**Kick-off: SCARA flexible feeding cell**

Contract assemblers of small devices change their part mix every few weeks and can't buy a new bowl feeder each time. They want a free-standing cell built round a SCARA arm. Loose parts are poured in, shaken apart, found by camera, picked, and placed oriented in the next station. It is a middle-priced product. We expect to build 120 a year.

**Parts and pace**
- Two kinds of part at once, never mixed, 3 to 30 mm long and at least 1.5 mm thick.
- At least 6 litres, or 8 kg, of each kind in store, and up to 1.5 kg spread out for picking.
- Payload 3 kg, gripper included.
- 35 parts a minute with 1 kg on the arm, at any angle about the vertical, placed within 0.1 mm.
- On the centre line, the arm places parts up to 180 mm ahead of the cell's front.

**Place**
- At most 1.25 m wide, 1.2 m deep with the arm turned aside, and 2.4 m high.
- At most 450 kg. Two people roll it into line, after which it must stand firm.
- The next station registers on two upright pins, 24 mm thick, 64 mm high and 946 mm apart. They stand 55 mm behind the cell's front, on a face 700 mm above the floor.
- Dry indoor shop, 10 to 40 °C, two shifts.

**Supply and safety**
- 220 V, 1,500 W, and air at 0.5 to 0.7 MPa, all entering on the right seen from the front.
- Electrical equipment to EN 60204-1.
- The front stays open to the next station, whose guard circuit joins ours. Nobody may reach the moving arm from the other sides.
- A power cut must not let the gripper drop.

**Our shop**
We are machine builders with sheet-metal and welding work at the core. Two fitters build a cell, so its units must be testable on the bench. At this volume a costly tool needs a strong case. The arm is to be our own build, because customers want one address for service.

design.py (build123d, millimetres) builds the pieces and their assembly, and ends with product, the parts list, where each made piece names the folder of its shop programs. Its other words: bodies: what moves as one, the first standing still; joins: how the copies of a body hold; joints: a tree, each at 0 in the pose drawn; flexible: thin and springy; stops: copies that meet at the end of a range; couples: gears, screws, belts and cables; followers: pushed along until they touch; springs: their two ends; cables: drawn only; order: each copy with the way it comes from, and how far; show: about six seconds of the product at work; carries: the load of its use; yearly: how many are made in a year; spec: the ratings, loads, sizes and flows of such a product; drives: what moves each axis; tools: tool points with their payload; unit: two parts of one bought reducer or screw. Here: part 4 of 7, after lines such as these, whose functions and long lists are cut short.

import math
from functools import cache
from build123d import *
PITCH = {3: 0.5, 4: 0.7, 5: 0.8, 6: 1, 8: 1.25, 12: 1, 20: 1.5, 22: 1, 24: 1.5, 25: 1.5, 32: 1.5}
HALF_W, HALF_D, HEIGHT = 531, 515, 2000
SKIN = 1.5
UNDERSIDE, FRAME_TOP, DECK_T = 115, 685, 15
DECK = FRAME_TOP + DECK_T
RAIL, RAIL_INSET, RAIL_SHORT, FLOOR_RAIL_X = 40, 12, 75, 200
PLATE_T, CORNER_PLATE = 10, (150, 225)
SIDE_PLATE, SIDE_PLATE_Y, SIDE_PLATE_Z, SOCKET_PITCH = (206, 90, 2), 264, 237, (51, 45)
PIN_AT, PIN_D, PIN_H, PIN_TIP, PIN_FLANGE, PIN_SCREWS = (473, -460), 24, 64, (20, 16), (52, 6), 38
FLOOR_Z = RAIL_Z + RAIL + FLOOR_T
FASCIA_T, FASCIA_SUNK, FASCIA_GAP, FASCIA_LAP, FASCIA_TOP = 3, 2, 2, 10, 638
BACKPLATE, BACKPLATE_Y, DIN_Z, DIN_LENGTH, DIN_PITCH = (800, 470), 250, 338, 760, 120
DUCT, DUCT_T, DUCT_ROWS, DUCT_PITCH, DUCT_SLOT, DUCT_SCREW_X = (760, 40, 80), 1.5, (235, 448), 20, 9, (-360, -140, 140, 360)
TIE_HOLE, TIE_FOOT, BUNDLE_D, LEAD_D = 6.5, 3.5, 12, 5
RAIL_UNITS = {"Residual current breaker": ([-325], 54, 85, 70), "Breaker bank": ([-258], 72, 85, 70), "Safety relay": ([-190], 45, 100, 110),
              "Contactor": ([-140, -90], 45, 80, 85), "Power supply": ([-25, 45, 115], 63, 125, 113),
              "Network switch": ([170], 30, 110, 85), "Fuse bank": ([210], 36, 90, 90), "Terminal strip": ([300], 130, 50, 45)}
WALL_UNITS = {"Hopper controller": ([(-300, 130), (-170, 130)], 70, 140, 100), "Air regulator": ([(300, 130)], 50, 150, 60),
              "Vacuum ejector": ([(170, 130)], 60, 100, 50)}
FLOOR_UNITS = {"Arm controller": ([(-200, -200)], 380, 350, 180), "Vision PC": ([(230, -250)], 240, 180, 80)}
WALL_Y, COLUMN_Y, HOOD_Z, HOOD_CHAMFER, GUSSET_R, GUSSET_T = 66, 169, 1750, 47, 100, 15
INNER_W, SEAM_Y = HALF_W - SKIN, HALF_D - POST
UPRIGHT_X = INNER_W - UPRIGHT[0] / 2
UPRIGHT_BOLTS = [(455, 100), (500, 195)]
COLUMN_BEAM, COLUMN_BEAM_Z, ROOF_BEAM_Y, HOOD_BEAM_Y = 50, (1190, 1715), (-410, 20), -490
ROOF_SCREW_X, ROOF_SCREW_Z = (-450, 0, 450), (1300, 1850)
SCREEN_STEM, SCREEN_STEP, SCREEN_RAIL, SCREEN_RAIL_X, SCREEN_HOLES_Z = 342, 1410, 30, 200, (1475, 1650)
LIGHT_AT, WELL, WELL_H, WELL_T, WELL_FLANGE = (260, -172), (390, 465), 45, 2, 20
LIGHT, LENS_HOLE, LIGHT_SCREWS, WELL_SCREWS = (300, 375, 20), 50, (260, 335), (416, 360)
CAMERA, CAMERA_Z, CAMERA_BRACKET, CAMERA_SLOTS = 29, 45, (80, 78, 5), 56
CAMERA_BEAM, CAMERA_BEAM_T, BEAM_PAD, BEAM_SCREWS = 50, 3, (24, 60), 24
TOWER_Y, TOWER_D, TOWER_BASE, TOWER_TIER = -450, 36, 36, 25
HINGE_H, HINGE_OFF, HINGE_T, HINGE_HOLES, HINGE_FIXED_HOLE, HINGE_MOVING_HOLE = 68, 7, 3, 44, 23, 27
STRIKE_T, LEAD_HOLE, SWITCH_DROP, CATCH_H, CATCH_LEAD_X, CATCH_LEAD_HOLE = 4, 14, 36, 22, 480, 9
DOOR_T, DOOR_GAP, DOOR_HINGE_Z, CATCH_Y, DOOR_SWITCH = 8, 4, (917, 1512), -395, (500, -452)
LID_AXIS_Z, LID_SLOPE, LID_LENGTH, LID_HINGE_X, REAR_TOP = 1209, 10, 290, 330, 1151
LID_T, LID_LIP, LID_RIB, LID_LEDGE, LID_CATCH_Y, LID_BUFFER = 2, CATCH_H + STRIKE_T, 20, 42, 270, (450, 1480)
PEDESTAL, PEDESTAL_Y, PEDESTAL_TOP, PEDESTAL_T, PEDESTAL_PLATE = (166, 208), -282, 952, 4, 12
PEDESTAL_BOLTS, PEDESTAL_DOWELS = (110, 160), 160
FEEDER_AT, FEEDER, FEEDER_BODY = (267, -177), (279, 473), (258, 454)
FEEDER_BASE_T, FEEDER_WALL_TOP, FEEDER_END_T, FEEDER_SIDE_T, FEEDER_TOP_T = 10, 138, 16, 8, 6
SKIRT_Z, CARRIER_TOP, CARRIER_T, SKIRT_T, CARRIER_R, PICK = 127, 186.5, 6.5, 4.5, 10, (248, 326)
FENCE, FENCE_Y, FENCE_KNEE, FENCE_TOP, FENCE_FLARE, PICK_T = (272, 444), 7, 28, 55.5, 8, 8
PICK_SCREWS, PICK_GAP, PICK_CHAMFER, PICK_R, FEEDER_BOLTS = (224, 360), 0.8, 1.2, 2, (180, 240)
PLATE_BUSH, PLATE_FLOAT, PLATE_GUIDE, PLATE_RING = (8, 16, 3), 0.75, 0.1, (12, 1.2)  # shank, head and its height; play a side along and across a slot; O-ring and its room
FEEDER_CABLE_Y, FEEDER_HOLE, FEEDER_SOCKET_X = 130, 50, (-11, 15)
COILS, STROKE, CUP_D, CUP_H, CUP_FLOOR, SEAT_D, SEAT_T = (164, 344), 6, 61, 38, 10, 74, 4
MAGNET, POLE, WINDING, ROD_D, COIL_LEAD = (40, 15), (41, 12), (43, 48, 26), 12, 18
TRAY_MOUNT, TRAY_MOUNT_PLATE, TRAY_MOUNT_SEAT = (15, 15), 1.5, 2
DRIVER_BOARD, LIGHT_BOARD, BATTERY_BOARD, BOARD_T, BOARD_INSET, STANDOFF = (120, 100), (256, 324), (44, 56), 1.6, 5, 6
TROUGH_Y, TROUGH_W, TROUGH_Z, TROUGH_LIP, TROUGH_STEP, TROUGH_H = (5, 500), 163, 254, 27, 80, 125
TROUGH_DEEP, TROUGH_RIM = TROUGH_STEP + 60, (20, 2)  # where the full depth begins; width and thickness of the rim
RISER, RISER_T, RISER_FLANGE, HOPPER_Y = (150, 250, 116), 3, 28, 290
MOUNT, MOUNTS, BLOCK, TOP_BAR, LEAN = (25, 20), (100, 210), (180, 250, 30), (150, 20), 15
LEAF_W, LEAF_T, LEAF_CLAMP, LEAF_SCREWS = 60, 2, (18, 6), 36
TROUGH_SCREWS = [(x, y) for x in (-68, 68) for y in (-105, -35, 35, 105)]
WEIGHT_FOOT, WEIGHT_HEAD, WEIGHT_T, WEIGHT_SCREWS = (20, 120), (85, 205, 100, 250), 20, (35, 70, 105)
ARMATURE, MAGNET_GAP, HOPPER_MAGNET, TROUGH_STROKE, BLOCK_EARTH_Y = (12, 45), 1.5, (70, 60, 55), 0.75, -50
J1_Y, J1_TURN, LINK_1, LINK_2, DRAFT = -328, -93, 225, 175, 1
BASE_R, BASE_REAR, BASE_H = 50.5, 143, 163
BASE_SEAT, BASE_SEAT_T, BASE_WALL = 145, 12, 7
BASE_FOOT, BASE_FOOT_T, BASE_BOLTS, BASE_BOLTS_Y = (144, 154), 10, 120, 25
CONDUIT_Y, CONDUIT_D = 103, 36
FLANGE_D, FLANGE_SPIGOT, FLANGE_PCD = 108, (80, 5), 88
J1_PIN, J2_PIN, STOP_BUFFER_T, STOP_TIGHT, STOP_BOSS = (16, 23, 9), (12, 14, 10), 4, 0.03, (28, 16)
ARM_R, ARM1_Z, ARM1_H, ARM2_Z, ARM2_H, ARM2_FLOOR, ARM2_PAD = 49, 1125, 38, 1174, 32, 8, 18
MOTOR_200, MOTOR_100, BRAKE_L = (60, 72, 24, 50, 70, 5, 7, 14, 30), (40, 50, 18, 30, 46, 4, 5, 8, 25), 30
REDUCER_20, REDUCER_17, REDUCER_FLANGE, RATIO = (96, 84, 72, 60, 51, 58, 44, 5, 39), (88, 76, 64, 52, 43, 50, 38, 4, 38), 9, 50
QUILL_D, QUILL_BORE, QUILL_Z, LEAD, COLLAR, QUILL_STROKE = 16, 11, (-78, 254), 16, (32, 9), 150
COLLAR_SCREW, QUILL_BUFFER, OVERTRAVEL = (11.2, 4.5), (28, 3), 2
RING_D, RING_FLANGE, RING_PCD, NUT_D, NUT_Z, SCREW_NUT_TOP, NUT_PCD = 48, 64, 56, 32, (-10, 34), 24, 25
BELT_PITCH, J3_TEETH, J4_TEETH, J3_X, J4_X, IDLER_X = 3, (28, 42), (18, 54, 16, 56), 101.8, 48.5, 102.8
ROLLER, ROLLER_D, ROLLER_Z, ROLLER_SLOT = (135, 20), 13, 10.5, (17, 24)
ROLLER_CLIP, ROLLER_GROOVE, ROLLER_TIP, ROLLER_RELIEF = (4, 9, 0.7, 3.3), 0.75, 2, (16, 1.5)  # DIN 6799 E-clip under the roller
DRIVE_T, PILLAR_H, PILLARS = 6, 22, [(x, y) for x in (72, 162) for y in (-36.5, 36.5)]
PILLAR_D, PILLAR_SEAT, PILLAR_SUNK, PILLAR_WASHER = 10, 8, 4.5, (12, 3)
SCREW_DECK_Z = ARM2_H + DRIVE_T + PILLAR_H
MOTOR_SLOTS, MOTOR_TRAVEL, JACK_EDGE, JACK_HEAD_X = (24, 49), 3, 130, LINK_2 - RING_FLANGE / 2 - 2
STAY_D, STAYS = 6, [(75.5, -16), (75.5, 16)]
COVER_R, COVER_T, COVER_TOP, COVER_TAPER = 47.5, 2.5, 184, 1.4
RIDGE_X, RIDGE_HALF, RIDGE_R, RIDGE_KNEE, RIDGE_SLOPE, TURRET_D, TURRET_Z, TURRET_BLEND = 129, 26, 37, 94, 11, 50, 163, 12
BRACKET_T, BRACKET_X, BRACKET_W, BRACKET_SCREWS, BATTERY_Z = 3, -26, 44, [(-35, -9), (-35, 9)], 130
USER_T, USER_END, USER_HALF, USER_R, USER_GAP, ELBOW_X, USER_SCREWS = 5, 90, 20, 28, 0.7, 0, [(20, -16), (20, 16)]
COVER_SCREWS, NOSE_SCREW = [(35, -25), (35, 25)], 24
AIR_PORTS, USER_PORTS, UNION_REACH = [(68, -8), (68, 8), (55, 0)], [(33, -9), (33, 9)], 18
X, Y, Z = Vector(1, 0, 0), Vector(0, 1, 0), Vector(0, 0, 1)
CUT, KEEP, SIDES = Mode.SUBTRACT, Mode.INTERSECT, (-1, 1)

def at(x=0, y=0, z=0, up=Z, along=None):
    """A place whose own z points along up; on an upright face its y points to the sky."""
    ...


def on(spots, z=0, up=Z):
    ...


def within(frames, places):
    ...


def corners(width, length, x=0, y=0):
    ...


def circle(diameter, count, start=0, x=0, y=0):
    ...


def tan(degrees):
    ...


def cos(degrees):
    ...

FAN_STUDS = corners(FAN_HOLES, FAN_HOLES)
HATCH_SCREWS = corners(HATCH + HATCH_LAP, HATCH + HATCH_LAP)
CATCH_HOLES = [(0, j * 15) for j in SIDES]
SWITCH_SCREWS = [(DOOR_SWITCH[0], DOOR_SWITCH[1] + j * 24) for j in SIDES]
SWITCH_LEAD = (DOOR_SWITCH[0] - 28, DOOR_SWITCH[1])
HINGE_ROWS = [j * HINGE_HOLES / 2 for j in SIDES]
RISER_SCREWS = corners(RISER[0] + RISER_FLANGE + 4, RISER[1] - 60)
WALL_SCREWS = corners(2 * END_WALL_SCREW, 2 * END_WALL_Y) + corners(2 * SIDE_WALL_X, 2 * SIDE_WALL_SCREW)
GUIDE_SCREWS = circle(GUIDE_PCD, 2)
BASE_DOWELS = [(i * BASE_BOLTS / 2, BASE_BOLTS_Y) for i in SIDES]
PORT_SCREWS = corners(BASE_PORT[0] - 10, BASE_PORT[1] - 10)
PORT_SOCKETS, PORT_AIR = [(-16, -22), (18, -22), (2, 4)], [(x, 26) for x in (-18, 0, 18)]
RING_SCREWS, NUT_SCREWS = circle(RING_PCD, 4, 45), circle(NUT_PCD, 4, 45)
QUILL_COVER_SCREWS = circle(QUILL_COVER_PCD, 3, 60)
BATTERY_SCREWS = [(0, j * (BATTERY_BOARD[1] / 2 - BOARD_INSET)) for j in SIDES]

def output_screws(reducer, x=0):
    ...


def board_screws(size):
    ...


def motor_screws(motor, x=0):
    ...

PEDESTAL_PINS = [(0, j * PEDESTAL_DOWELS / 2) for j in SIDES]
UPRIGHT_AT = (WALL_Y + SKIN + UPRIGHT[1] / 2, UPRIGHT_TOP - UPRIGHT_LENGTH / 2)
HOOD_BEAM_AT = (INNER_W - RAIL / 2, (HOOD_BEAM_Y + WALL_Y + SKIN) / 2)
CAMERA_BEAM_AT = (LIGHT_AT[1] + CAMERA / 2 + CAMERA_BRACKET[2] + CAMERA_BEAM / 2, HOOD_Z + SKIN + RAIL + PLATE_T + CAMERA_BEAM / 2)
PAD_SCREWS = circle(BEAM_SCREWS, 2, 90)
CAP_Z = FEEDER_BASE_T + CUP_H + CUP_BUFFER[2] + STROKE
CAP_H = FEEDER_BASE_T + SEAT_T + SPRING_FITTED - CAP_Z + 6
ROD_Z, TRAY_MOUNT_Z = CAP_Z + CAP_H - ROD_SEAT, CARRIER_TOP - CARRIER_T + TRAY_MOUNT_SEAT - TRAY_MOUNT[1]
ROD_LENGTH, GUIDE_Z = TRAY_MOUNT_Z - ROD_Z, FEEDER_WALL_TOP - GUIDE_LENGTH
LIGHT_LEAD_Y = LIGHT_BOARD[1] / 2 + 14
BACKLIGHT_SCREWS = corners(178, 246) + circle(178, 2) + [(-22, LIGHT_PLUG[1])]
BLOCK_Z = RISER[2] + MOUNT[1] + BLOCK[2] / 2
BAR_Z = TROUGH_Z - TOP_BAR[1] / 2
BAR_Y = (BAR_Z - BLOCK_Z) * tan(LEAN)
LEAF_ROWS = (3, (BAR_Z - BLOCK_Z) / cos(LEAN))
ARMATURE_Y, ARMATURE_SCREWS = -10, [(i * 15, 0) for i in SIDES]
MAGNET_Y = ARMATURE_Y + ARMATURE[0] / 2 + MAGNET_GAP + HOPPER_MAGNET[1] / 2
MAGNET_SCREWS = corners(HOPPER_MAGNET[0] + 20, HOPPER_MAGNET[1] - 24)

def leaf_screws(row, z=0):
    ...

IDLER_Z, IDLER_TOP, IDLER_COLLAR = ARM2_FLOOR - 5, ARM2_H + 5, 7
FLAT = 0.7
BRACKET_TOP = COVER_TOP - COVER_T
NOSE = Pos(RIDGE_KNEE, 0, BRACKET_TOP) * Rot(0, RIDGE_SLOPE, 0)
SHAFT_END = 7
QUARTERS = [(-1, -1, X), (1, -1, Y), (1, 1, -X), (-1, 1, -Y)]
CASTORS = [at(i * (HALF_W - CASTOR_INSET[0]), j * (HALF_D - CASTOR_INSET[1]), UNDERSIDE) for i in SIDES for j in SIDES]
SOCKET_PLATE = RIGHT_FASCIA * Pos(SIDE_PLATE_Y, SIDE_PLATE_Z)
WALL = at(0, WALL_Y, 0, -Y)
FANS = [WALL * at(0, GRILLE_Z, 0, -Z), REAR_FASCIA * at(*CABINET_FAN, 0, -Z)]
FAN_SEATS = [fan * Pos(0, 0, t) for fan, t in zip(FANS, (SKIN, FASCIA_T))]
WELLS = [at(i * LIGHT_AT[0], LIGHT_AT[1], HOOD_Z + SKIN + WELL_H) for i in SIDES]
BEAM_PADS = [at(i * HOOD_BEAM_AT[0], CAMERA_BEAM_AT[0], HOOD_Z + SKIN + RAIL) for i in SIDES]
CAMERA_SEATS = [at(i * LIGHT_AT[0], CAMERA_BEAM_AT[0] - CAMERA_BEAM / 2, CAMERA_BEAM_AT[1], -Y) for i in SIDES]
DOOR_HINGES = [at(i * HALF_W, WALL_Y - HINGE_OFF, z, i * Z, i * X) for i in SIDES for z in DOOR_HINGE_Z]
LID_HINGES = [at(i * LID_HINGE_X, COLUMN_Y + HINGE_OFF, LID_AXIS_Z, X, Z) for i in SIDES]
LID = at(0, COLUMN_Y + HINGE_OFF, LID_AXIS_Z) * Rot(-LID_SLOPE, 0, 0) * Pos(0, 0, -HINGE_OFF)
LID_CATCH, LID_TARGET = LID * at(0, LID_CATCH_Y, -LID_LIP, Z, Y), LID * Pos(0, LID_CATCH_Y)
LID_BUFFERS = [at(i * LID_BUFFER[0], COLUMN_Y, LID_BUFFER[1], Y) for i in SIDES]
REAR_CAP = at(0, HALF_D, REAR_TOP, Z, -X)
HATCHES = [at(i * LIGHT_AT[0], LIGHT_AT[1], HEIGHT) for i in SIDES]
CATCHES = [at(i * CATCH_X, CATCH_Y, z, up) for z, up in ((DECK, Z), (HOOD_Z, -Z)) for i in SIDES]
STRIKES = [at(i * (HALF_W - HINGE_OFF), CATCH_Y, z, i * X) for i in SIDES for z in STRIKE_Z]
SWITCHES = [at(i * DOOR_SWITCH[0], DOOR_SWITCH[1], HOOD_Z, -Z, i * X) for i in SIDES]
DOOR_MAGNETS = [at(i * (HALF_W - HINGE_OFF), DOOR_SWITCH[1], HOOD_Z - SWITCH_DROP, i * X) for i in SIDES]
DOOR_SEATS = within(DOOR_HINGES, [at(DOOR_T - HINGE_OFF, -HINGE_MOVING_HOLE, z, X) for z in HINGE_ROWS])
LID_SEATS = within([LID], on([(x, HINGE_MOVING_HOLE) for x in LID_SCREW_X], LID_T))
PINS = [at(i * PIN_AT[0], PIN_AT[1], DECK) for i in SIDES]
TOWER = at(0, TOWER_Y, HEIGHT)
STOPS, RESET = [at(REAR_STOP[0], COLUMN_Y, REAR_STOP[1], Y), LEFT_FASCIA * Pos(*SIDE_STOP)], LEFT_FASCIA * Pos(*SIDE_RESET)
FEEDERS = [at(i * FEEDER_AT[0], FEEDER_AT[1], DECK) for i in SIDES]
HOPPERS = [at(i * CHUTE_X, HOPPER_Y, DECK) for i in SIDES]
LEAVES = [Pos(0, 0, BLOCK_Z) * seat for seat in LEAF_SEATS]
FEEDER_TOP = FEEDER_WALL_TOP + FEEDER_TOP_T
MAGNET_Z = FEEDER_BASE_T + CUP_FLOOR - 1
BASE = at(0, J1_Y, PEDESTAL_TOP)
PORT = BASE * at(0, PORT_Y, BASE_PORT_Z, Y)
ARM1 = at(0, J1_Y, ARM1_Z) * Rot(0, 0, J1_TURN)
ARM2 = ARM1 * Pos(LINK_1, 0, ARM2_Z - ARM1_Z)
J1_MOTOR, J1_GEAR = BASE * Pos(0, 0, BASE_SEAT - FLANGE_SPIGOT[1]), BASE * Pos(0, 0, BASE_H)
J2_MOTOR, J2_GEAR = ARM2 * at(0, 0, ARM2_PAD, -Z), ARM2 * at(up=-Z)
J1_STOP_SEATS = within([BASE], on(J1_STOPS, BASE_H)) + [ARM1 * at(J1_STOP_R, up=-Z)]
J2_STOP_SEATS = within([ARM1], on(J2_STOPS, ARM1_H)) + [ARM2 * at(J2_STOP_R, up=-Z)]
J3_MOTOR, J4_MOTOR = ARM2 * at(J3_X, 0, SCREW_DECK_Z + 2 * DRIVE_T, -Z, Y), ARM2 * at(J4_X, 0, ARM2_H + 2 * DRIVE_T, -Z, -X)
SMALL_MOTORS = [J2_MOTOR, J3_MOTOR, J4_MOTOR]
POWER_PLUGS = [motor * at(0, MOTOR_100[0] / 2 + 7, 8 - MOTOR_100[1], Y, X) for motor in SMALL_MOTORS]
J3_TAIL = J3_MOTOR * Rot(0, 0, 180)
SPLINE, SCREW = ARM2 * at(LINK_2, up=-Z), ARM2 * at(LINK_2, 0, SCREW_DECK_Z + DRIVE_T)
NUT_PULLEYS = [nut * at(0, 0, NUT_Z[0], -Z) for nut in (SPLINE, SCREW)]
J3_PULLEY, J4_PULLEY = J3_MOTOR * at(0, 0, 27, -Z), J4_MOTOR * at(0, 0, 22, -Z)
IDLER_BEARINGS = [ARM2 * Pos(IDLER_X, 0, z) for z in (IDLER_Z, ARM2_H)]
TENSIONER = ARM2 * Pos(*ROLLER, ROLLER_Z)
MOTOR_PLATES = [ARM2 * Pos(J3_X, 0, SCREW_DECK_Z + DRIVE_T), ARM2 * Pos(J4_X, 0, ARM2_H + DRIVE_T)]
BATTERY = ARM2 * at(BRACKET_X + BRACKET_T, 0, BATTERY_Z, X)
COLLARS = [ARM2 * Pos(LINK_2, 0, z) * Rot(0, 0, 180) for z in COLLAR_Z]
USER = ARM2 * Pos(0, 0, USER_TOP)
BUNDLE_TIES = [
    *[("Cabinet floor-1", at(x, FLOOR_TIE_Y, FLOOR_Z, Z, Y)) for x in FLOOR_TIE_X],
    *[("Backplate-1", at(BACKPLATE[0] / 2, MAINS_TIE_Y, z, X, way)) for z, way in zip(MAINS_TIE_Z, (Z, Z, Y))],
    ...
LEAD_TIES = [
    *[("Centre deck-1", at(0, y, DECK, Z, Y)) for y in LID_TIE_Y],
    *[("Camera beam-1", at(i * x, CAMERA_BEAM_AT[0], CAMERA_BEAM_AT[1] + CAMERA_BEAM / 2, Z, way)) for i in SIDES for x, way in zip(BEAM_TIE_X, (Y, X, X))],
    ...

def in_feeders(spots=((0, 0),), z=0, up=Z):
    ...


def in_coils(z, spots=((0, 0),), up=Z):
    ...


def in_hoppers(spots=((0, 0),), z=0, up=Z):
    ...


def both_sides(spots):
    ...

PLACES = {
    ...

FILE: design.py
    "Lead bush": in_feeders([(0, LIGHT_LEAD_Y)], FEEDER_TOP) + on(both_sides([SWITCH_LEAD]), HOOD_Z + SKIN),
    "Docking pin": PINS,
    "Docking pin screw": within(PINS, on(circle(PIN_SCREWS, 2, 90), PIN_FLANGE[1])),
    "Pedestal shell": [at(0, PEDESTAL_Y, DECK, Z, i * X) for i in SIDES],
    "Pedestal bottom": [at(0, PEDESTAL_Y, DECK)],
    "Pedestal top": [BASE],
    "Pedestal screw": on(corners(*PEDESTAL_BOLTS, 0, PEDESTAL_Y), FRAME_TOP, -Z),
    "Pedestal dowel": within([at(0, PEDESTAL_Y, DECK)], on(PEDESTAL_PINS, -12)),
    "Arm dowel": within([BASE], on(BASE_DOWELS, -PEDESTAL_PLATE)),
    "Left upright": [at(-UPRIGHT_X, *UPRIGHT_AT)],
    "Right upright": [at(UPRIGHT_X, *UPRIGHT_AT)],
    "Upright foot": [at(i * INNER_W, WALL_Y + SKIN, DECK + PLATE_T / 2, i * Z, i * X) for i in SIDES],
    "Upright screw": on(both_sides(UPRIGHT_BOLTS), DECK + PLATE_T),
    "Column beam": [at(0, COLUMN_Y - SKIN - COLUMN_BEAM / 2, z, X) for z in COLUMN_BEAM_Z],
    "Screen rail": [at(i * SCREEN_RAIL_X, COLUMN_Y - SKIN - SCREEN_RAIL / 2, sum(COLUMN_BEAM_Z) / 2) for i in SIDES],
    "Screen plate": [at(0, COLUMN_Y - SKIN - COLUMN_BEAM, 0, -Y)],
    "Left hood beam": [at(-HOOD_BEAM_AT[0], HOOD_BEAM_AT[1], HOOD_Z + SKIN + RAIL / 2, Y)],
    "Right hood beam": [at(*HOOD_BEAM_AT, HOOD_Z + SKIN + RAIL / 2, Y)],
    "Roof beam": [at(0, y, HEIGHT - SKIN - RAIL / 2, X) for y in ROOF_BEAM_Y],
    "Cheek": [at(x, up=X) for x in (-HALF_W, INNER_W)],
    "Gusset": [at(x, WALL_Y, HOOD_Z, X) for x in (-INNER_W, GUSSET_T - INNER_W, INNER_W - GUSSET_T, INNER_W - 2 * GUSSET_T)],
    "Back wall": [WALL],
    "Ceiling": [at(z=HOOD_Z)],
    "Hood front": [at(0, -HALF_D, HOOD_Z)],
    "Rear wall": [at(0, HALF_D, FRAME_TOP, Z, -X)],
    "Rear cap": [REAR_CAP],
    "Roof": [at(z=HEIGHT)],
    "Roof screw": on([(x, y) for x in ROOF_SCREW_X for y in ROOF_BEAM_Y], HEIGHT) + [at(i * UPRIGHT_X, COLUMN_Y, z, Y) for i in SIDES for z in ROOF_SCREW_Z],
    "Camera hatch": HATCHES,
    "Hatch screw": within(HATCHES, on(HATCH_SCREWS, SKIN)),
    "Lid": [LID],
    "Lid catch": [LID_CATCH],
    "Lid catch screw": within([LID_CATCH], on(CATCH_HOLES, 4)),
    "Lid target": [LID_TARGET],
    "Lid target screw": [LID_TARGET * Pos(0, 0, LID_T)],
    "Lid buffer": LID_BUFFERS,
    "Lid buffer screw": within(LID_BUFFERS, [at(z=5)]),
    "Hinge fixed leaf": DOOR_HINGES,
    "Hinge moving leaf": DOOR_HINGES,
    "Lid hinge fixed leaf": LID_HINGES,
    "Lid hinge moving leaf": [hinge * Rot(0, 0, -LID_SLOPE) for hinge in LID_HINGES],
    "Hinge screw": within(DOOR_HINGES + LID_HINGES, [at(-HINGE_FIXED_HOLE, HINGE_OFF - HINGE_T, z, -Y) for z in HINGE_ROWS]),
    "Lid washer": LID_SEATS,
    "Lid screw": within(LID_SEATS, [at(z=1)]),
    "Door": [at(x, up=X) for x in (HINGE_OFF - HALF_W - DOOR_T, HALF_W - HINGE_OFF)],
    "Door washer": DOOR_SEATS,
    "Door screw": within(DOOR_SEATS, [at(z=1)]),
    "Lock pin": DOOR_MAGNETS,
    "Lock pin screw": within(DOOR_MAGNETS, [at(z=DOOR_T)]),
    "Strike plate": STRIKES[1::2],
    "Door target": STRIKES[::2],
    "Strike screw": within(STRIKES, [at(z=DOOR_T)]),
    "Door catch": CATCHES[2:],
    "Safety catch": CATCHES[:2],
    "Catch screw": within(CATCHES[:2], on(CATCH_HOLES, 4)),
    "Upper catch screw": within(CATCHES[2:], on(CATCH_HOLES, 4)),
    "Door switch": SWITCHES,
    "Door switch screw": within(SWITCHES, on([(0, y - DOOR_SWITCH[1]) for _, y in SWITCH_SCREWS], 3)),
    "Light well": WELLS,
    "Light well screw": within(WELLS, on(corners(*WELL_SCREWS), -WELL_H - SKIN, -Z)),
    "Top light": within(WELLS, [at(z=-WELL_T)]),
    "Top light screw": within(WELLS, on(corners(*LIGHT_SCREWS))),
    "Beam pad": BEAM_PADS,
    "Camera beam": [at(0, *CAMERA_BEAM_AT, X)],
    "Camera beam screw": within(BEAM_PADS, on(PAD_SCREWS, PLATE_T + CAMERA_BEAM_T)),
    "Camera bracket": CAMERA_SEATS,
    "Camera bracket screw": within(CAMERA_SEATS, on(circle(CAMERA_SLOTS, 2), CAMERA_BRACKET[2])),
    "Camera": within(WELLS, [at(z=CAMERA_Z)]),
    "Lens": within(WELLS, [at(z=CAMERA_Z)]),
    "Camera screw": within(WELLS, [at(i * 10, CAMERA / 2 + CAMERA_BRACKET[2], CAMERA_Z + 21, Y) for i in SIDES]),
    "Fan": FAN_SEATS,
    "Fan stud": within(FANS, on(FAN_STUDS)),
    "Fan nut": within(FAN_SEATS, on(FAN_STUDS, 25)),
    "Tower light base": [TOWER],
    "Tower light yellow tier": [TOWER * Pos(0, 0, TOWER_BASE)],
    "Tower light green tier": [TOWER * Pos(0, 0, TOWER_BASE + TOWER_TIER)],
    "Tower light red tier": [TOWER * Pos(0, 0, TOWER_BASE + 2 * TOWER_TIER)],
    "Tower light cap": [TOWER * Pos(0, 0, TOWER_BASE + 3 * TOWER_TIER)],
    "Stop button": STOPS,
    "Reset button": [RESET],
    "Panel nut": [seat * at(0, 0, -t, -Z) for seat, t in zip([TOWER, *STOPS, RESET], (SKIN, SKIN, FASCIA_T, FASCIA_T))],
    "Feeder base": FEEDERS,
    "Feeder bolt": in_feeders(corners(*FEEDER_BOLTS), -DECK_T, -Z),
    "Feeder power socket": in_feeders([(FEEDER_SOCKET_X[0], FEEDER_CABLE_Y)], FEEDER_BASE_T),
    "Feeder bus socket": in_feeders([(FEEDER_SOCKET_X[1], FEEDER_CABLE_Y)], FEEDER_BASE_T),
    "Feeder end wall": within(FEEDERS, [at(0, j * FEEDER_BODY[1] / 2, FEEDER_BASE_T, j * Y) for j in SIDES]),
    "Feeder side wall": within(FEEDERS, [at(i * FEEDER_BODY[0] / 2, 0, FEEDER_BASE_T, i * X) for i in SIDES]),
    "Feeder wall screw": in_feeders(WALL_SCREWS, 0, -Z),
    "Feeder top": in_feeders(z=FEEDER_WALL_TOP),
    "Feeder top screw": in_feeders(WALL_SCREWS, FEEDER_TOP),
    "Rod guide": in_coils(FEEDER_WALL_TOP),
    "Rod guide screw": in_coils(FEEDER_TOP, GUIDE_SCREWS),
    "Rod bush": in_coils(GUIDE_Z, up=-Z),
    "Upper rod bush": in_coils(FEEDER_TOP),
    "Coil cup": in_coils(FEEDER_BASE_T),
    "Cup buffer": in_coils(FEEDER_BASE_T + CUP_H),
    "Coil cup screw": in_coils(0, up=-Z),
    "Coil magnet": in_coils(MAGNET_Z),
    "Pole piece": in_coils(MAGNET_Z + MAGNET[1]),
    "Voice coil": in_coils(CAP_Z - WINDING[2]),
    "Coil cap": in_coils(CAP_Z),
    "Coil lead bush": in_coils(CAP_Z + CAP_H, [(COIL_LEAD, 0)]),
    "Coil cap screw": in_coils(CAP_Z + 2.5, up=-Z),
    "Push rod": in_coils(ROD_Z),
    "Rod buffer": in_coils(CAP_Z + CAP_H),
    "Tray mount foot": in_coils(TRAY_MOUNT_Z),
    "Tray mount rubber": in_coils(TRAY_MOUNT_Z),
    "Tray mount head": in_coils(TRAY_MOUNT_Z),
    "Tray spring": in_coils(FEEDER_BASE_T + SEAT_T),
    "Counter spring": in_coils(CAP_Z + CAP_H),
    "Carrier": in_feeders(z=SKIRT_Z),
    "Carrier screw": in_coils(CARRIER_TOP),
    "Fence": in_feeders([(0, FENCE_Y)], CARRIER_TOP),
    "Fence clip": within(FEEDERS, [at(i * FENCE[0] / 2, FENCE_Y + j * FENCE[1] / 2, CARRIER_TOP + 3 * SKIN, Z, way) for i, j, way in QUARTERS]),
    "Pick plate": in_feeders([(0, FENCE_Y)], CARRIER_TOP + SKIN),
    "Plate O-ring": in_feeders(corners(*PICK_SCREWS, 0, FENCE_Y), CARRIER_TOP + SKIN + PICK_T - PLATE_BUSH[2] - PLATE_RING[1] / 2),
    "Plate bush": in_feeders(corners(*PICK_SCREWS, 0, FENCE_Y), CARRIER_TOP + SKIN),
    "Pick plate screw": in_feeders(corners(*PICK_SCREWS, 0, FENCE_Y), CARRIER_TOP + SKIN + PICK_T),
    "Driver board": in_feeders(z=FEEDER_BASE_T + STANDOFF),
    "Driver standoff": in_feeders(board_screws(DRIVER_BOARD), FEEDER_BASE_T),
    "Driver board screw": in_feeders(board_screws(DRIVER_BOARD), FEEDER_BASE_T + STANDOFF + BOARD_T),
    "Backlight board": in_feeders(z=FEEDER_TOP + STANDOFF),
    "Backlight standoff": in_feeders(BACKLIGHT_SCREWS, FEEDER_TOP),
    "Backlight screw": in_feeders(BACKLIGHT_SCREWS, FEEDER_TOP + STANDOFF + BOARD_T),
    "Riser": HOPPERS,
    "Riser screw": in_hoppers(RISER_SCREWS, RISER_T),
    "Rubber mount": in_hoppers(corners(*MOUNTS), RISER[2]),
    "Mount screw": in_hoppers(corners(*MOUNTS), RISER[2] - RISER_T, -Z),
    "Hopper block": in_hoppers(z=BLOCK_Z),
    "Counterweight": within(HOPPERS, [at(x, 0, BLOCK_Z, X) for x in (-BLOCK[0] / 2 - WEIGHT_T, BLOCK[0] / 2)]),
    "Counterweight screw": within(HOPPERS, [at(i * (BLOCK[0] / 2 + WEIGHT_T), y, BLOCK_Z, i * X) for i in SIDES for y in WEIGHT_SCREWS]),
    "Hopper magnet": in_hoppers([(0, MAGNET_Y)], BLOCK_Z + BLOCK[2] / 2),
    "Hopper magnet screw": in_hoppers([(x, MAGNET_Y + y) for x, y in MAGNET_SCREWS], BLOCK_Z + BLOCK[2] / 2 + 4),
    "Leaf spring": within(HOPPERS, LEAVES),
    "Lower leaf clamp": within(HOPPERS, within(LEAVES, [at(0, LEAF_ROWS[0], LEAF_T)])),
    "Upper leaf clamp": within(HOPPERS, within(LEAVES, [at(0, LEAF_ROWS[1], LEAF_T)])),
    "Lower leaf screw": within(HOPPERS, within(LEAVES, leaf_screws(LEAF_ROWS[0], LEAF_T + LEAF_CLAMP[1]))),
    "Upper leaf screw": within(HOPPERS, within(LEAVES, leaf_screws(LEAF_ROWS[1], LEAF_T + LEAF_CLAMP[1]))),
    "Top bar": in_hoppers([(0, BAR_Y)], BAR_Z),
    "Armature": in_hoppers([(0, ARMATURE_Y)], TROUGH_Z - TOP_BAR[1]),
    "Armature screw": in_hoppers([(x, ARMATURE_Y) for x, _ in ARMATURE_SCREWS], TROUGH_Z - 6.5),
    "Trough": in_hoppers([(0, TROUGH_Y[0] - HOPPER_Y)], TROUGH_Z),
    "Trough end": in_hoppers([(0, TROUGH_Y[1] - HOPPER_Y)], TROUGH_Z, -Y),
    "Trough rim": in_hoppers([(0, (sum(TROUGH_Y) + TROUGH_DEEP) / 2 - HOPPER_Y)], TROUGH_Z + TROUGH_H),
    "Trough bridge": in_hoppers([(0, TROUGH_Y[0] - HOPPER_Y + TROUGH_STEP + 2)], TROUGH_Z + TROUGH_STEP),
    "Trough screw": in_hoppers([(x, BAR_Y + y) for x, y in TROUGH_SCREWS], TROUGH_Z + SKIN),
    "Arm base": [BASE],
    "Arm bolt": within([BASE], on(corners(BASE_BOLTS, BASE_BOLTS, 0, BASE_BOLTS_Y), BASE_FOOT_T)),
    "Connector plate": [PORT],
    "Connector plate screw": within([PORT], on(PORT_SCREWS, 4)),
    "Arm power socket": within([PORT], on(PORT_SOCKETS[:1], 4)),
    "Arm socket": within([PORT], on(PORT_SOCKETS[1:2], 4)),
    "Base user socket": within([PORT], on(PORT_SOCKETS[2:], 4)),
    "Base air fitting": within([PORT], on(PORT_AIR, 4)),
    "Conduit gland": [BASE * Pos(0, CONDUIT_Y, BASE_H)],
    "J1 stop pin": within(J1_STOP_SEATS, [at(z=-J1_PIN[1])]),
    "J1 stop buffer": J1_STOP_SEATS,
    "J1 flange": [BASE * Pos(0, 0, BASE_SEAT)],
    "J1 flange screw": within([BASE], on(circle(FLANGE_PCD, 6, 30), BASE_H - 4.5)),
    "J1 motor case": [J1_MOTOR],
    "J1 motor rotor": [J1_MOTOR],
    "J1 encoder": [J1_MOTOR * Pos(0, 0, -MOTOR_200[1])],
    "J1 motor O-ring": [J1_MOTOR * Pos(0, 0, 0.6)],
    "J1 motor screw": within([J1_MOTOR], on(motor_screws(MOTOR_200), -MOTOR_200[6], -Z)),
    "J1 circular spline": [J1_GEAR],
    "J1 flexspline": [J1_GEAR],
    "J1 crossed roller ring": [J1_GEAR * Rot(0, 0, J1_TURN)],
    "J1 wave generator": [J1_GEAR],
    "J1 shaft screw": [J1_GEAR * Pos(0, 0, SHAFT_END + 3)],
    "J1 O-ring": [J1_GEAR * Pos(0, 0, -0.6)],
    "J1 reducer screw": within([J1_GEAR], on(circle(REDUCER_20[1], 6), REDUCER_FLANGE - 5.5)),
    "First link": [ARM1],
    "J1 output screw": within([ARM1], on(output_screws(REDUCER_20), ARM1_H - 5.5)),
    "J2 output screw": within([ARM1], on(output_screws(REDUCER_17, LINK_1), 4.5, -Z)),
    "J2 stop pin": within(J2_STOP_SEATS, [at(z=-J2_PIN[1])]),
    "J2 stop buffer": J2_STOP_SEATS,
    "Second link": [ARM2],
    "J2 circular spline": [J2_GEAR],
    "J2 flexspline": [J2_GEAR],
    "J2 crossed roller ring": [J2_GEAR],
    "J2 wave generator": [J2_GEAR],
    "J2 shaft screw": [J2_GEAR * Pos(0, 0, SHAFT_END + 3)],
    "J2 O-ring": [J2_GEAR * Pos(0, 0, -0.6)],
    "J2 reducer screw": within([J2_GEAR], on(circle(REDUCER_17[1], 6), REDUCER_FLANGE - 4.5)),
    "Motor case": SMALL_MOTORS,
    "Motor rotor": SMALL_MOTORS,
    "Motor encoder": [motor * Pos(0, 0, -MOTOR_100[1] - BRAKE_L * (motor is J3_TAIL)) for motor in (J2_MOTOR, J3_TAIL, J4_MOTOR)],
    "Motor plug": POWER_PLUGS,
    "J3 brake": [J3_MOTOR * Pos(0, 0, -MOTOR_100[1])],
    "Motor screw": within(SMALL_MOTORS, on(motor_screws(MOTOR_100), -MOTOR_100[6], -Z)),
    "Quill": [ARM2 * Pos(LINK_2, 0)],
    "Nut ring": [SPLINE, SCREW],
    "Spline nut": [SPLINE],
    "Screw nut": [SCREW],
    "Nut ring screw": within([SPLINE, SCREW], on(RING_SCREWS, 2.8)),
    "Quill collar": COLLARS,
    "Quill buffer": [COLLARS[0] * Pos(0, 0, COLLAR[1]), COLLARS[1] * Pos(0, 0, -QUILL_BUFFER[1])],
    "Collar screw": within(COLLARS, [at(*COLLAR_SCREW, COLLAR[1] / 2, Y)]),
    "Spline pulley": NUT_PULLEYS[:1],
    "Screw pulley": NUT_PULLEYS[1:],
    "Nut pulley screw": within(NUT_PULLEYS, on(NUT_SCREWS, 11)),
    "J3 motor pulley": [J3_PULLEY],
    "J4 motor pulley": [J4_PULLEY],
    "Pulley set screw": [J3_PULLEY * at(8 - FLAT, 0, 15, X), J4_PULLEY * at(8 - FLAT, 0, 12, X)],
    "Idler shaft": [ARM2 * Pos(IDLER_X, 0, IDLER_Z)],
    "Idler bearing inner ring": IDLER_BEARINGS,
    "Idler bearing outer ring": IDLER_BEARINGS,
    "Small idler pulley": [ARM2 * Pos(IDLER_X, 0, -NUT_Z[0])],
    "Large idler pulley": [ARM2 * Pos(IDLER_X, 0, 22)],
    "J3 belt": [ARM2 * Pos(J3_X, 0, SCREW_DECK_Z - 14)],
    "J4 motor belt": [ARM2 * Pos(J4_X, 0, 23)],
    "J4 spline belt": [ARM2 * Pos(IDLER_X, 0, 11)],
    "Tension post": [TENSIONER],
    "Roller inner ring": within([TENSIONER], [at(), at(z=5)]),
    "Roller outer ring": within([TENSIONER], [at(), at(z=5)]),
    "Roller clip": [TENSIONER * Pos(0, 0, -ROLLER_CLIP[2])],
    "Tension washer": [ARM2 * Pos(*ROLLER, ARM2_H + DRIVE_T)],
    "Tension screw": [ARM2 * Pos(*ROLLER, ARM2_H + DRIVE_T + 0.8)],
    "Drive plate": [ARM2 * Pos(0, 0, ARM2_H)],
    "Deck pillar": within([ARM2], on(PILLARS, ARM2_H + DRIVE_T)),
    "Screw deck": [ARM2 * Pos(0, 0, SCREW_DECK_Z)],
    "Pillar washer": within([ARM2], on(PILLARS, SCREW_DECK_Z + DRIVE_T)),
    "Pillar screw": within([ARM2], on(PILLARS, SCREW_DECK_Z + DRIVE_T + PILLAR_WASHER[1])),
    "Motor plate": MOTOR_PLATES,
    "Motor plate screw": within(MOTOR_PLATES, on(corners(*MOTOR_SLOTS), DRIVE_T)),
    "Jack screw": [ARM2 * at(JACK_HEAD_X, 0, SCREW_DECK_Z + 1.5 * DRIVE_T, X)],
    "Cover bracket": [ARM2],
    "Cover bracket screw": within([ARM2], on(BRACKET_SCREWS, ARM2_PAD + BRACKET_T)),
    "Battery standoff": within([BATTERY], on(BATTERY_SCREWS)),
    "Battery board": [BATTERY * Pos(0, 0, STANDOFF)],
    "Battery board screw": within([BATTERY], on(BATTERY_SCREWS, STANDOFF + BOARD_T)),
    "Arm cover": [ARM2],
    "Cover screw": within([ARM2], on(COVER_SCREWS, COVER_TOP) + [NOSE * Pos(NOSE_SCREW, 0, COVER_T * cos(RIDGE_SLOPE))]),
    "Cover stay": within([ARM2], on(STAYS, SCREW_DECK_Z + DRIVE_T)),
    "Cover stay screw": within([ARM2], on(STAYS, SCREW_DECK_Z, -Z)) + within([USER], on(STAYS)),
    "User plate": [ARM2 * Pos(0, 0, BRACKET_TOP)],
    "User plate screw": within([USER], on(USER_SCREWS)),
    "Conduit swivel": [USER * Pos(ELBOW_X, 0)],
    "Conduit elbow": [USER * Pos(ELBOW_X, 0)],
    "Air fitting": within([USER], on(AIR_PORTS)),
    "User socket": within([USER], on(USER_PORTS[:1])),
    "Brake release button": within([USER], on(USER_PORTS[1:])),
    "Quill cover": [SPLINE],
    "Quill cover screw": within([SPLINE], on(QUILL_COVER_SCREWS, 6)),
}


# ---------------------------------------------------------------- Names for the product

WHITE, ARM_WHITE, BLUE = "#ececec paint", "#f2f2f0 paint", "#1c2a78 paint"
S235, DC01, DX51D, FREE_STEEL, SS304 = "mild steel S235", "steel DC01", "galvanised steel DX51D", "free-cutting steel 11SMnPb30", "stainless steel 304"
AL6061, AL5052, A356 = "aluminium 6061-T6", "aluminium 5052-H32", "aluminium A356"
CASTOR = "swivel castor with leading brake, 75 x 30 nylon, plate 77 x 67, 150 kg"
HINGE = "stainless corner hinge 68 high, one leaf tapped M5"
LID_HINGE = "stainless torque hinge 68 high, 1.5 N m, one leaf tapped M5"
TOWER_LIGHT = "tower light 36 mm, three LED tiers, 24 V 3 W"
SERVO_200 = "AC servo motor 200 W, 60 mm flange, 0.64 N m, 6000 rpm, with shaft seal and absolute encoder"
SERVO_100 = "AC servo motor 100 W, 40 mm flange, 0.32 N m, 6000 rpm, with shaft seal and absolute encoder (on J3 with a 24 V spring brake)"
GEAR_20 = "strain wave reducer unit 20, 50 to 1, 25 N m, with crossed roller bearing"
GEAR_17 = "strain wave reducer unit 17, 50 to 1, 16 N m, with crossed roller bearing"
MAIN_ISOLATOR = "rotary main switch, two poles, 230 V 20 A, lockable, four-hole front mounting 36 x 36"
BUFFER_MOUNT = "rubber buffer mount 15 x 15 M4, 70 Shore A, stud 10 mm and tapped hole"
SWIVEL_ELBOW = "ball-bearing swivel elbow M32, 45 degrees, for 36 mm conduit, with a split relief insert"
VIBRATOR = "vibrator solenoid actuator 230 V 180 VA, 400 N, E-core with its armature"
BALL_SCREW = "ball screw spline 16 x 16, hollow, 332 long, with two rotary nuts in their own ball bearings"


def thread(outside, d, start, run, pitch=None):
    return {"male": outside, "d": d, "pitch": pitch or PITCH[d], "from": list(start), "to": list(Vector(start) + run)}


def male(d, z0, z1):
    return thread(True, d, (0, 0, z0), (z1 - z0) * Z)


def female(d, z0, z1):
    return thread(False, d, (0, 0, z0), (z1 - z0) * Z)


def taps(d, spots, z, run):
    return [thread(False, d, (x, y, z), run * Z) for x, y in spots]


def made(folder, material, finish, threads=None):
    return {"folder": folder, "material": material, "finish": finish, **({"threads": threads} if threads else {})}


def bought(name, finish, material, grams, threads=None):
    return {"bought": name, "finish": finish, "material": material, "grams": grams, **({"threads": threads} if threads else {})}


LEAF_THREADS = [thread(False, 5, (-HINGE_OFF, -HINGE_MOVING_HOLE, z), -HINGE_T * X) for z in HINGE_ROWS]
AIR_FITTING = ("bulkhead union M12 x 1 with a push-in collet for 4 mm tube at each end", "nickel", "brass", 16, [male(12, 0, -14)])
SAFETY_CATCH = ("two-channel coded safety switch 24 V with a 20 N holding magnet, 40 x 16", "aluminium", "aluminium", 35)
CATCH_TARGET = ("coded target 20 x 18 x 4 with a steel pole plate, tapped M4", "zinc steel", "steel", 9, [female(4, 0, -STRIKE_T)])
SMALL_SOCKET_THREAD = thread(True, 16, (0, 0, 0), -22 * Z, 1.5)
ROD_BUSH = ("flanged polymer bush 12 x 14 x 9", "yellow plastic", "acetal", 1)
BOARD_STANDOFF = ("hexagon standoff M3 x 6, male and female", "nickel", "brass", 1.5, [male(3, 0, -6), female(3, STANDOFF, 0.6)])


def every(*names):
    return [f"{name}-{k + 1}" for name in names for k in range(len(PLACES[name]))]


def share(k, of, *names):
    """The copies that belong to the k-th of several like units."""
    return [copy for name in names for copy in every(name)[k * len(PLACES[name]) // of:(k + 1) * len(PLACES[name]) // of]]


def point(frame, x=0, y=0, z=0):
    return [round(v, 3) for v in (frame * Pos(x, y, z)).position]


def way_of(frame, x=0, y=0, z=1):
    return [round(v, 5) + 0 for v in (frame * Pos(x, y, z)).position - frame.position]


def pairs(first, second, kind):
    """Joins each of the first copies to the copy of the second list in whose share it falls."""
    return [[a, second[k * len(second) // len(first)], kind] for k, a in enumerate(first)]


def to_all(copy, others, kind="weld"):
    return [[copy, other, kind] for other in others]


def hinge(name, on_body, moves, frame, limits=None, axis=(0, 0, 1), **more):
    return {"name": name, "type": "hinge", "on": on_body, "moves": moves, "at": point(frame), "axis": list(axis), **({"range": limits} if limits else {}), **more}


def slide(name, on_body, moves, frame, limits):
    return {"name": name, "type": "slide", "on": on_body, "moves": moves, "at": point(frame), "axis": [0, 0, 1], "range": limits}


HANDS = list(enumerate(("left", "right")))

TRAY = ("Carrier", "Carrier screw", "Fence", "Fence clip", "Pick plate", "Plate O-ring", "Plate bush", "Pick plate screw", "Tray mount rubber", "Tray mount head")
PLUNGER = ("Push rod", "Coil cap", "Coil cap screw", "Coil lead bush", "Rod buffer", "Voice coil", "Tray mount foot")
PAIRS = [(f"{hand} {end} coils", (4 * k + j, 4 * k + j + 2)) for k, hand in HANDS for j, end in enumerate(("front", "rear"))]
PLUNGERS = [name for n in range(8) for name, both in PAIRS if n in both]
TROUGH = ("Trough", "Trough end", "Trough rim", "Trough bridge", "Trough screw", "Top bar", "Armature", "Armature screw", "Upper leaf clamp", "Upper leaf screw")
J1_STOP, J2_STOP = ("J1 stop pin", "J1 stop buffer"), ("J2 stop pin", "J2 stop buffer")

BODIES = {
    "frame": ["Centre deck-1"],
    "J1 rotor": every("J1 motor rotor", "J1 wave generator", "J1 shaft screw"),
    "first link": every("First link", "J1 flexspline", "J1 crossed roller ring", "J1 output screw", "J2 output screw", "J2 flexspline", "J2 crossed roller ring")
    + share(2, 3, *J1_STOP) + share(0, 3, *J2_STOP) + share(1, 3, *J2_STOP),
    "second link": every("Second link", "Motor plug", "J2 circular spline", "J2 O-ring", "J2 reducer screw", "Motor case", "Motor encoder", "J3 brake",
                         "Motor screw", "Nut ring", "Nut ring screw", "Idler bearing outer ring", "J3 belt", "J4 motor belt", "J4 spline belt", "Drive plate",
                         "Tension post", "Roller inner ring", "Roller clip", "Tension washer", "Tension screw", "Cover stay", "Cover stay screw",
                         "Deck pillar", "Screw deck", "Pillar washer", "Pillar screw", "Motor plate", "Motor plate screw", "Jack screw", "Cover bracket", "Cover bracket screw",
                         "Battery standoff", "Battery board", "Battery board screw", "Arm cover", "Cover screw", "User plate", "User plate screw", "Conduit swivel",
                         "Air fitting", "User socket", "Brake release button", "Quill cover", "Quill cover screw") + share(2, 3, *J2_STOP),
    "conduit elbow": every("Conduit elbow"),
    "J2 rotor": ["Motor rotor-1"] + every("J2 wave generator", "J2 shaft screw"),
    "J3 rotor": ["Motor rotor-2", "J3 motor pulley-1", "Pulley set screw-1"],
    "J4 rotor": ["Motor rotor-3", "J4 motor pulley-1", "Pulley set screw-2"],
    "idler": every("Idler shaft", "Idler bearing inner ring", "Small idler pulley", "Large idler pulley"),
    "tension roller": every("Roller outer ring"),
    "spline nut": every("Spline nut", "Spline pulley") + share(0, 2, "Nut pulley screw"),
    "screw nut": every("Screw nut", "Screw pulley") + share(1, 2, "Nut pulley screw"),
    "quill": every("Quill", "Quill collar", "Quill buffer", "Collar screw"),
    **{name: [copy for n in both for copy in share(n, 8, *PLUNGER)] for name, both in PAIRS},
    **{f"{hand} tray": share(k, 2, *TRAY) for k, hand in HANDS},
    **{f"{hand} trough": share(k, 2, *TROUGH) for k, hand in HANDS},
    **{f"{hand} door": share(k, 2, "Door", "Door washer", "Door screw", "Strike plate", "Door target", "Strike screw", "Lock pin", "Lock pin screw", "Hinge moving leaf") for k, hand in HANDS},
    **{f"castor {k}": [f"Castor fork-{k}"] for k in range(1, 5)},
    **{f"wheel {k}": [f"Castor wheel-{k}"] for k in range(1, 5)},
    "lid": every("Lid", "Lid target", "Lid target screw", "Lid washer", "Lid screw", "Lid hinge moving leaf"),
}

J1_OFF, DOOR_SWING, LID_SWING, QUILL_DOWN = J1_TURN + 90, 169, 90 + LID_SLOPE, QUILL_STROKE + OVERTRAVEL
TRAY_ROCK = round(math.degrees(2 * STROKE / COILS[1]), 1)
TROUGH_SWING = round(math.degrees(TROUGH_STROKE / (LEAF_ROWS[1] - LEAF_ROWS[0])), 1)
JOINTS = [
    hinge("J1", "frame", "first link", ARM1, [-132 - J1_OFF, 132 - J1_OFF]),
    hinge("J2", "first link", "second link", ARM2, [-141, 141]),
    hinge("J4", "second link", "spline nut", SPLINE, [-360, 360]),
    slide("J3", "spline nut", "quill", SPLINE, [-QUILL_DOWN, OVERTRAVEL]),  # from buffer to buffer; the controller keeps to the stroke between the overtravels
    hinge("J1 rotor", "frame", "J1 rotor", J1_MOTOR),
    *[hinge(f"J{k + 2} rotor", "second link", f"J{k + 2} rotor", motor) for k, motor in enumerate(SMALL_MOTORS)],
    hinge("idler", "second link", "idler", IDLER_BEARINGS[0]),
    hinge("tension roller", "second link", "tension roller", TENSIONER),
    hinge("screw nut", "second link", "screw nut", SCREW),
    hinge("conduit elbow", "second link", "conduit elbow", PLACES["Conduit elbow"][0]),  # turns freely, and so keeps facing the conduit
    *[slide(name, "frame", name, PLACES["Rod bush"][n], [-STROKE, STROKE]) for name, (n, _) in PAIRS],
    # The tray rocks on its front mounts as the rear coils lift it. The two coils of a pair also part, to rock it sideways
    *[hinge(f"{hand} tray", f"{hand} front coils", f"{hand} tray", PLACES["Tray mount rubber"][4 * k] * Pos(0, 0, TRAY_MOUNT[1] / 2), [-TRAY_ROCK, TRAY_ROCK], (1, 0, 0),
            flexes=f"Tray mount rubber-{4 * k + 1}") for k, hand in HANDS],
    *[hinge(f"{hand} trough", "frame", f"{hand} trough", HOPPERS[k] * LEAVES[0] * Pos(0, LEAF_ROWS[0] + 13, LEAF_T / 2), [-TROUGH_SWING, TROUGH_SWING], (1, 0, 0),
            flexes=f"Leaf spring-{2 * k + 1}") for k, hand in HANDS],
    *[hinge(f"castor {k}", "frame", f"castor {k}", castor) for k, castor in enumerate(CASTORS, 1)],
    *[hinge(f"wheel {k}", f"castor {k}", f"wheel {k}", wheel, axis=way_of(wheel)) for k, wheel in enumerate(PLACES["Castor wheel"], 1)],
    *[hinge(f"{hand} door", "frame", f"{hand} door", DOOR_HINGES[2 * k], [0, DOOR_SWING], (0, 0, 2 * k - 1), holds_by="hand")
      for k, hand in HANDS],  # free when open; two magnets keep it shut, and the guard lock bolts it while the arm runs
    hinge("lid", "frame", "lid", LID_HINGES[0], [0, LID_SWING], (1, 0, 0), holds_by=["Lid hinge fixed leaf-1", "Lid hinge moving leaf-1"]),
]

FRAME_WELDS = [
    *pairs(every("Corner post"), every("Corner plate"), "weld"),
    *[[f"{rail}-{k}", f"{holder}-{n}", "weld"] for holder, rails in (("Corner post", ("Top rail", "Top side rail")), ("Corner plate", ("Bottom rail", "Bottom side rail")))
      for rail, ends in zip(rails, (((1, 2), (3, 4)), ((1, 4), (2, 3)))) for k, both in enumerate(ends, 1) for n in both],
    *[[a, b, "weld"] for cross, rail in (("Deck rail", "Top rail"), ("Floor rail", "Bottom rail")) for a in every(cross) for b in every(rail)],
    *pairs(every("Panel tab"), [f"Corner post-{n}" for n in (1, 2, 3, 4, 2, 3, 4, 1)], "weld"),
    *[[a, b, "weld"] for a in every("Pedestal shell") for b in every("Pedestal bottom", "Pedestal top")],
    ["Pedestal shell-1", "Pedestal shell-2", "weld"],
    *pairs(every("Switch bracket", "Stop bracket", "Inlet bracket"), ["Top rail-2", "Top side rail-1", "Bottom side rail-2"], "weld"),
    *pairs(every("Panel rest"), every("Front panel", "Rear panel", "Right panel", "Left panel"), "weld"),
]
UPRIGHTS, HOOD_BEAMS = every("Left upright", "Right upright"), every("Left hood beam", "Right hood beam")
HOOD_WELDS = [
    *pairs(UPRIGHTS, every("Upright foot"), "weld"), *pairs(UPRIGHTS, HOOD_BEAMS, "weld"), *pairs(UPRIGHTS, every("Cheek"), "weld"),
    *pairs(HOOD_BEAMS, every("Cheek"), "weld"), *pairs(every("Gusset")[::2], every("Cheek"), "weld"), *pairs(every("Gusset")[1::2], every("Gusset")[::2], "weld"),
    *[join for beam in every("Column beam") for join in to_all(beam, UPRIGHTS + every("Screen rail", "Screen plate"))],
    *pairs(every("Beam pad"), HOOD_BEAMS, "weld"), *to_all("Back wall-1", UPRIGHTS), *to_all("Ceiling-1", HOOD_BEAMS + ["Hood front-1"]), ["Rear cap-1", "Rear wall-1", "weld"],
    *[join for cheek in every("Cheek") for join in to_all(cheek, every("Roof beam", "Hood front", "Rear wall"))],
]
JOINS = FRAME_WELDS + HOOD_WELDS + [
    *pairs(every("Fence clip"), every("Fence"), "weld"), *pairs(every("Trough bridge", "Trough end", "Trough rim"), 3 * every("Trough"), "weld"),
    *pairs(every("Trough rim"), every("Trough end"), "weld"),
    *pairs(every("Coil magnet"), every("Coil cup"), "glue"), *pairs(every("Cup buffer"), every("Coil cup"), "glue"),
    *pairs(every("Voice coil"), every("Coil cap"), "glue"), *pairs(every("Rod buffer"), every("Push rod"), "press"),
    *pairs(every("Fan stud"), ["Back wall-1", "Switch bracket-1"], "press"),
    *pairs(every("Rod bush", "Upper rod bush"), 2 * every("Rod guide"), "press"),
    *pairs(every("Earth stud"), every("Backplate", "Rear panel", "Right panel", "Front panel", "Left panel", "Back wall", "Side plate"), "press"),
    *pairs(every("Lead bush"), every("Feeder top") + 2 * ["Ceiling-1"], "press"), *pairs(every("Coil lead bush"), every("Coil cap"), "press"),
    *pairs(every("Deck grommet", "Catch lead grommet"), 2 * every("Left deck", "Right deck"), "press"),
    *to_all("Centre deck-1", every("Riser grommet", "Column grommet"), "press"), *to_all("Quill-1", every("Quill buffer"), "press"),
    *to_all("Centre deck-1", every("Pedestal dowel"), "press"), *to_all("Pedestal top-1", every("Arm dowel"), "press"),
    *to_all("Idler shaft-1", every("Idler bearing inner ring"), "press"),
    *to_all("Idler shaft-1", every("Small idler pulley", "Large idler pulley"), "glue"), *to_all("Tension post-1", every("Roller inner ring"), "press"),
    *pairs(every("J1 stop pin", "J2 stop pin"), 2 * ["Arm base-1"] + 3 * ["First link-1"] + ["Second link-1"], "press"),
    *pairs(every("J1 stop buffer", "J2 stop buffer"), every("J1 stop pin", "J2 stop pin"), "press"), *pairs(every("Motor plug"), every("Motor case"), "press"),
    *pairs(every("Bundle tie", "Lead tie"), [host for host, _ in BUNDLE_TIES + LEAD_TIES], "press"), *pairs(every("Duct cover"), every("Wiring duct"), "snap"),
    *to_all("DIN rail-1", every(*RAIL_UNITS), "clamp"), *to_all("Quill-1", every("Quill collar"), "clamp"),
]

# ---------------------------------------------------------------- Cables but for the conduit

BEND = 3.2
WORLD = Location()
MAINS, CONTROL, DATA, EARTH, AIR = "black rubber", "grey plastic", "#6a4a9c plastic", "#b4c81e plastic", "#3c8cd8 plastic"


def leg(*points, frame=WORLD, body="frame"):
    return [(body, (frame * Pos(*p)).position) for p in points]


def rounded(d, way):
    """Straight runs through the points of way, with each corner bent to a little over three diameters."""
    way = way[:1] + [b for a, b in zip(way, way[1:]) if (b[1] - a[1]).length > 0.01]
    runs = [(b - a).normalized() for (_, a), (_, b) in zip(way, way[1:])]
    stations = [(*way[0], runs[0])]
    for (body, corner), before, after in zip(way[1:], runs, runs[1:]):
        back = BEND * d * tan(before.get_angle(after) / 2)
        stations += [(body, corner - before * back, before), (body, corner + after * back, after)] if back > 0.01 else [(body, corner, after)]
    return stations + [(*way[-1], runs[-1])]


def laid(d, finish, stations):
    return {"d": d, "finish": finish, "through": [[body, [round(v, 2) for v in spot], [round(v, 4) + 0 for v in run]] for body, spot, run in stations]}


def cable(d, finish, *legs):
    return laid(d, finish, rounded(d, [station for part in legs for station in part]))


def twin(lead):
    """The same way for a red and a black core, side by side."""
    gap = 0.4 * lead["d"]
    return [{**lead, "finish": finish, "through": [[body, [round(x + i * gap, 2), round(y + i * gap, 2), z], run] for body, (x, y, z), run in lead["through"]]}
            for i, finish in zip(SIDES, ("red plastic", "black plastic"))]


BUNDLE_H, LEAD_H = TIE_FOOT + BUNDLE_D / 2, TIE_FOOT + LEAD_D / 2
LOW_DUCT, HIGH_DUCT = (FLOOR_Z + z for z in DUCT_ROWS)


def slot(x):
    """The nearest slot of a duct."""
    return (x // DUCT_PITCH + 0.5) * DUCT_PITCH


def terminal(name, k, side, dx=0, out=25):
    """A terminal on the top (1) or bottom (-1) of a unit on the rail, facing a slot of that side's duct."""
    places, _, height, _ = RAIL_UNITS[name]
    return slot(places[k] + dx), BACKPLATE_Y - out, FLOOR_Z + DIN_Z + side * height / 2


def wall_terminal(name, k, dx=0, out=25):
    places, _, length, _ = WALL_UNITS[name]
    return slot(places[k][0] + dx), BACKPLATE_Y - out, FLOOR_Z + places[k][1] + length / 2


def floor_terminal(name, dx, up=40):
    [(x, y)], _, length, _ = FLOOR_UNITS[name]
    return x + dx, y + length / 2, FLOOR_Z + up


def io(side, n):
    return terminal("Terminal strip", 0, side, DUCT_PITCH * (n // 4) - 50, 9 + 7 * (n % 4))


def port(side, n):
    return terminal("Network switch", 0, side, 0, 14 + 9 * n)


def relay(side, n):
    return terminal("Safety relay", 0, side, DUCT_PITCH * (n % 3 - 1), 34 + 8 * (n // 3))


def contactor(k, side, dx, out=25):
    return terminal("Contactor", k, side, dx, out)


def inlet(spot):
    return point(SOCKET_PLATE, *spot, SIDE_PLATE[2] - 22)


def lug(place, reach=18):
    return point(place, reach, 0, 2.8)


def level(spot, z):
    return (*spot[:2], z)


def duct_of(spot):
    return HIGH_DUCT if spot[2] > FLOOR_Z + DIN_Z else LOW_DUCT


def jumper(d, finish, a, b, lane=0):
    """From one terminal along the duct to another."""
    return cable(d, finish, leg(a, level(a, duct_of(a) + lane), level(b, duct_of(a) + lane), b))


def out_of_duct(a, x, z):
    """From a terminal along the ducts, and out of the slot at x to height z. Wires change ducts at the rail's left end."""
    last, end = duct_of((x, 0, z)), slot(-DUCT[0] / 2)
    change = [(end, a[1], duct_of(a)), (end, a[1], last)] if last != duct_of(a) else []
    return [a, level(a, duct_of(a)), *change, (slot(x), a[1], last), (slot(x), a[1], z)]
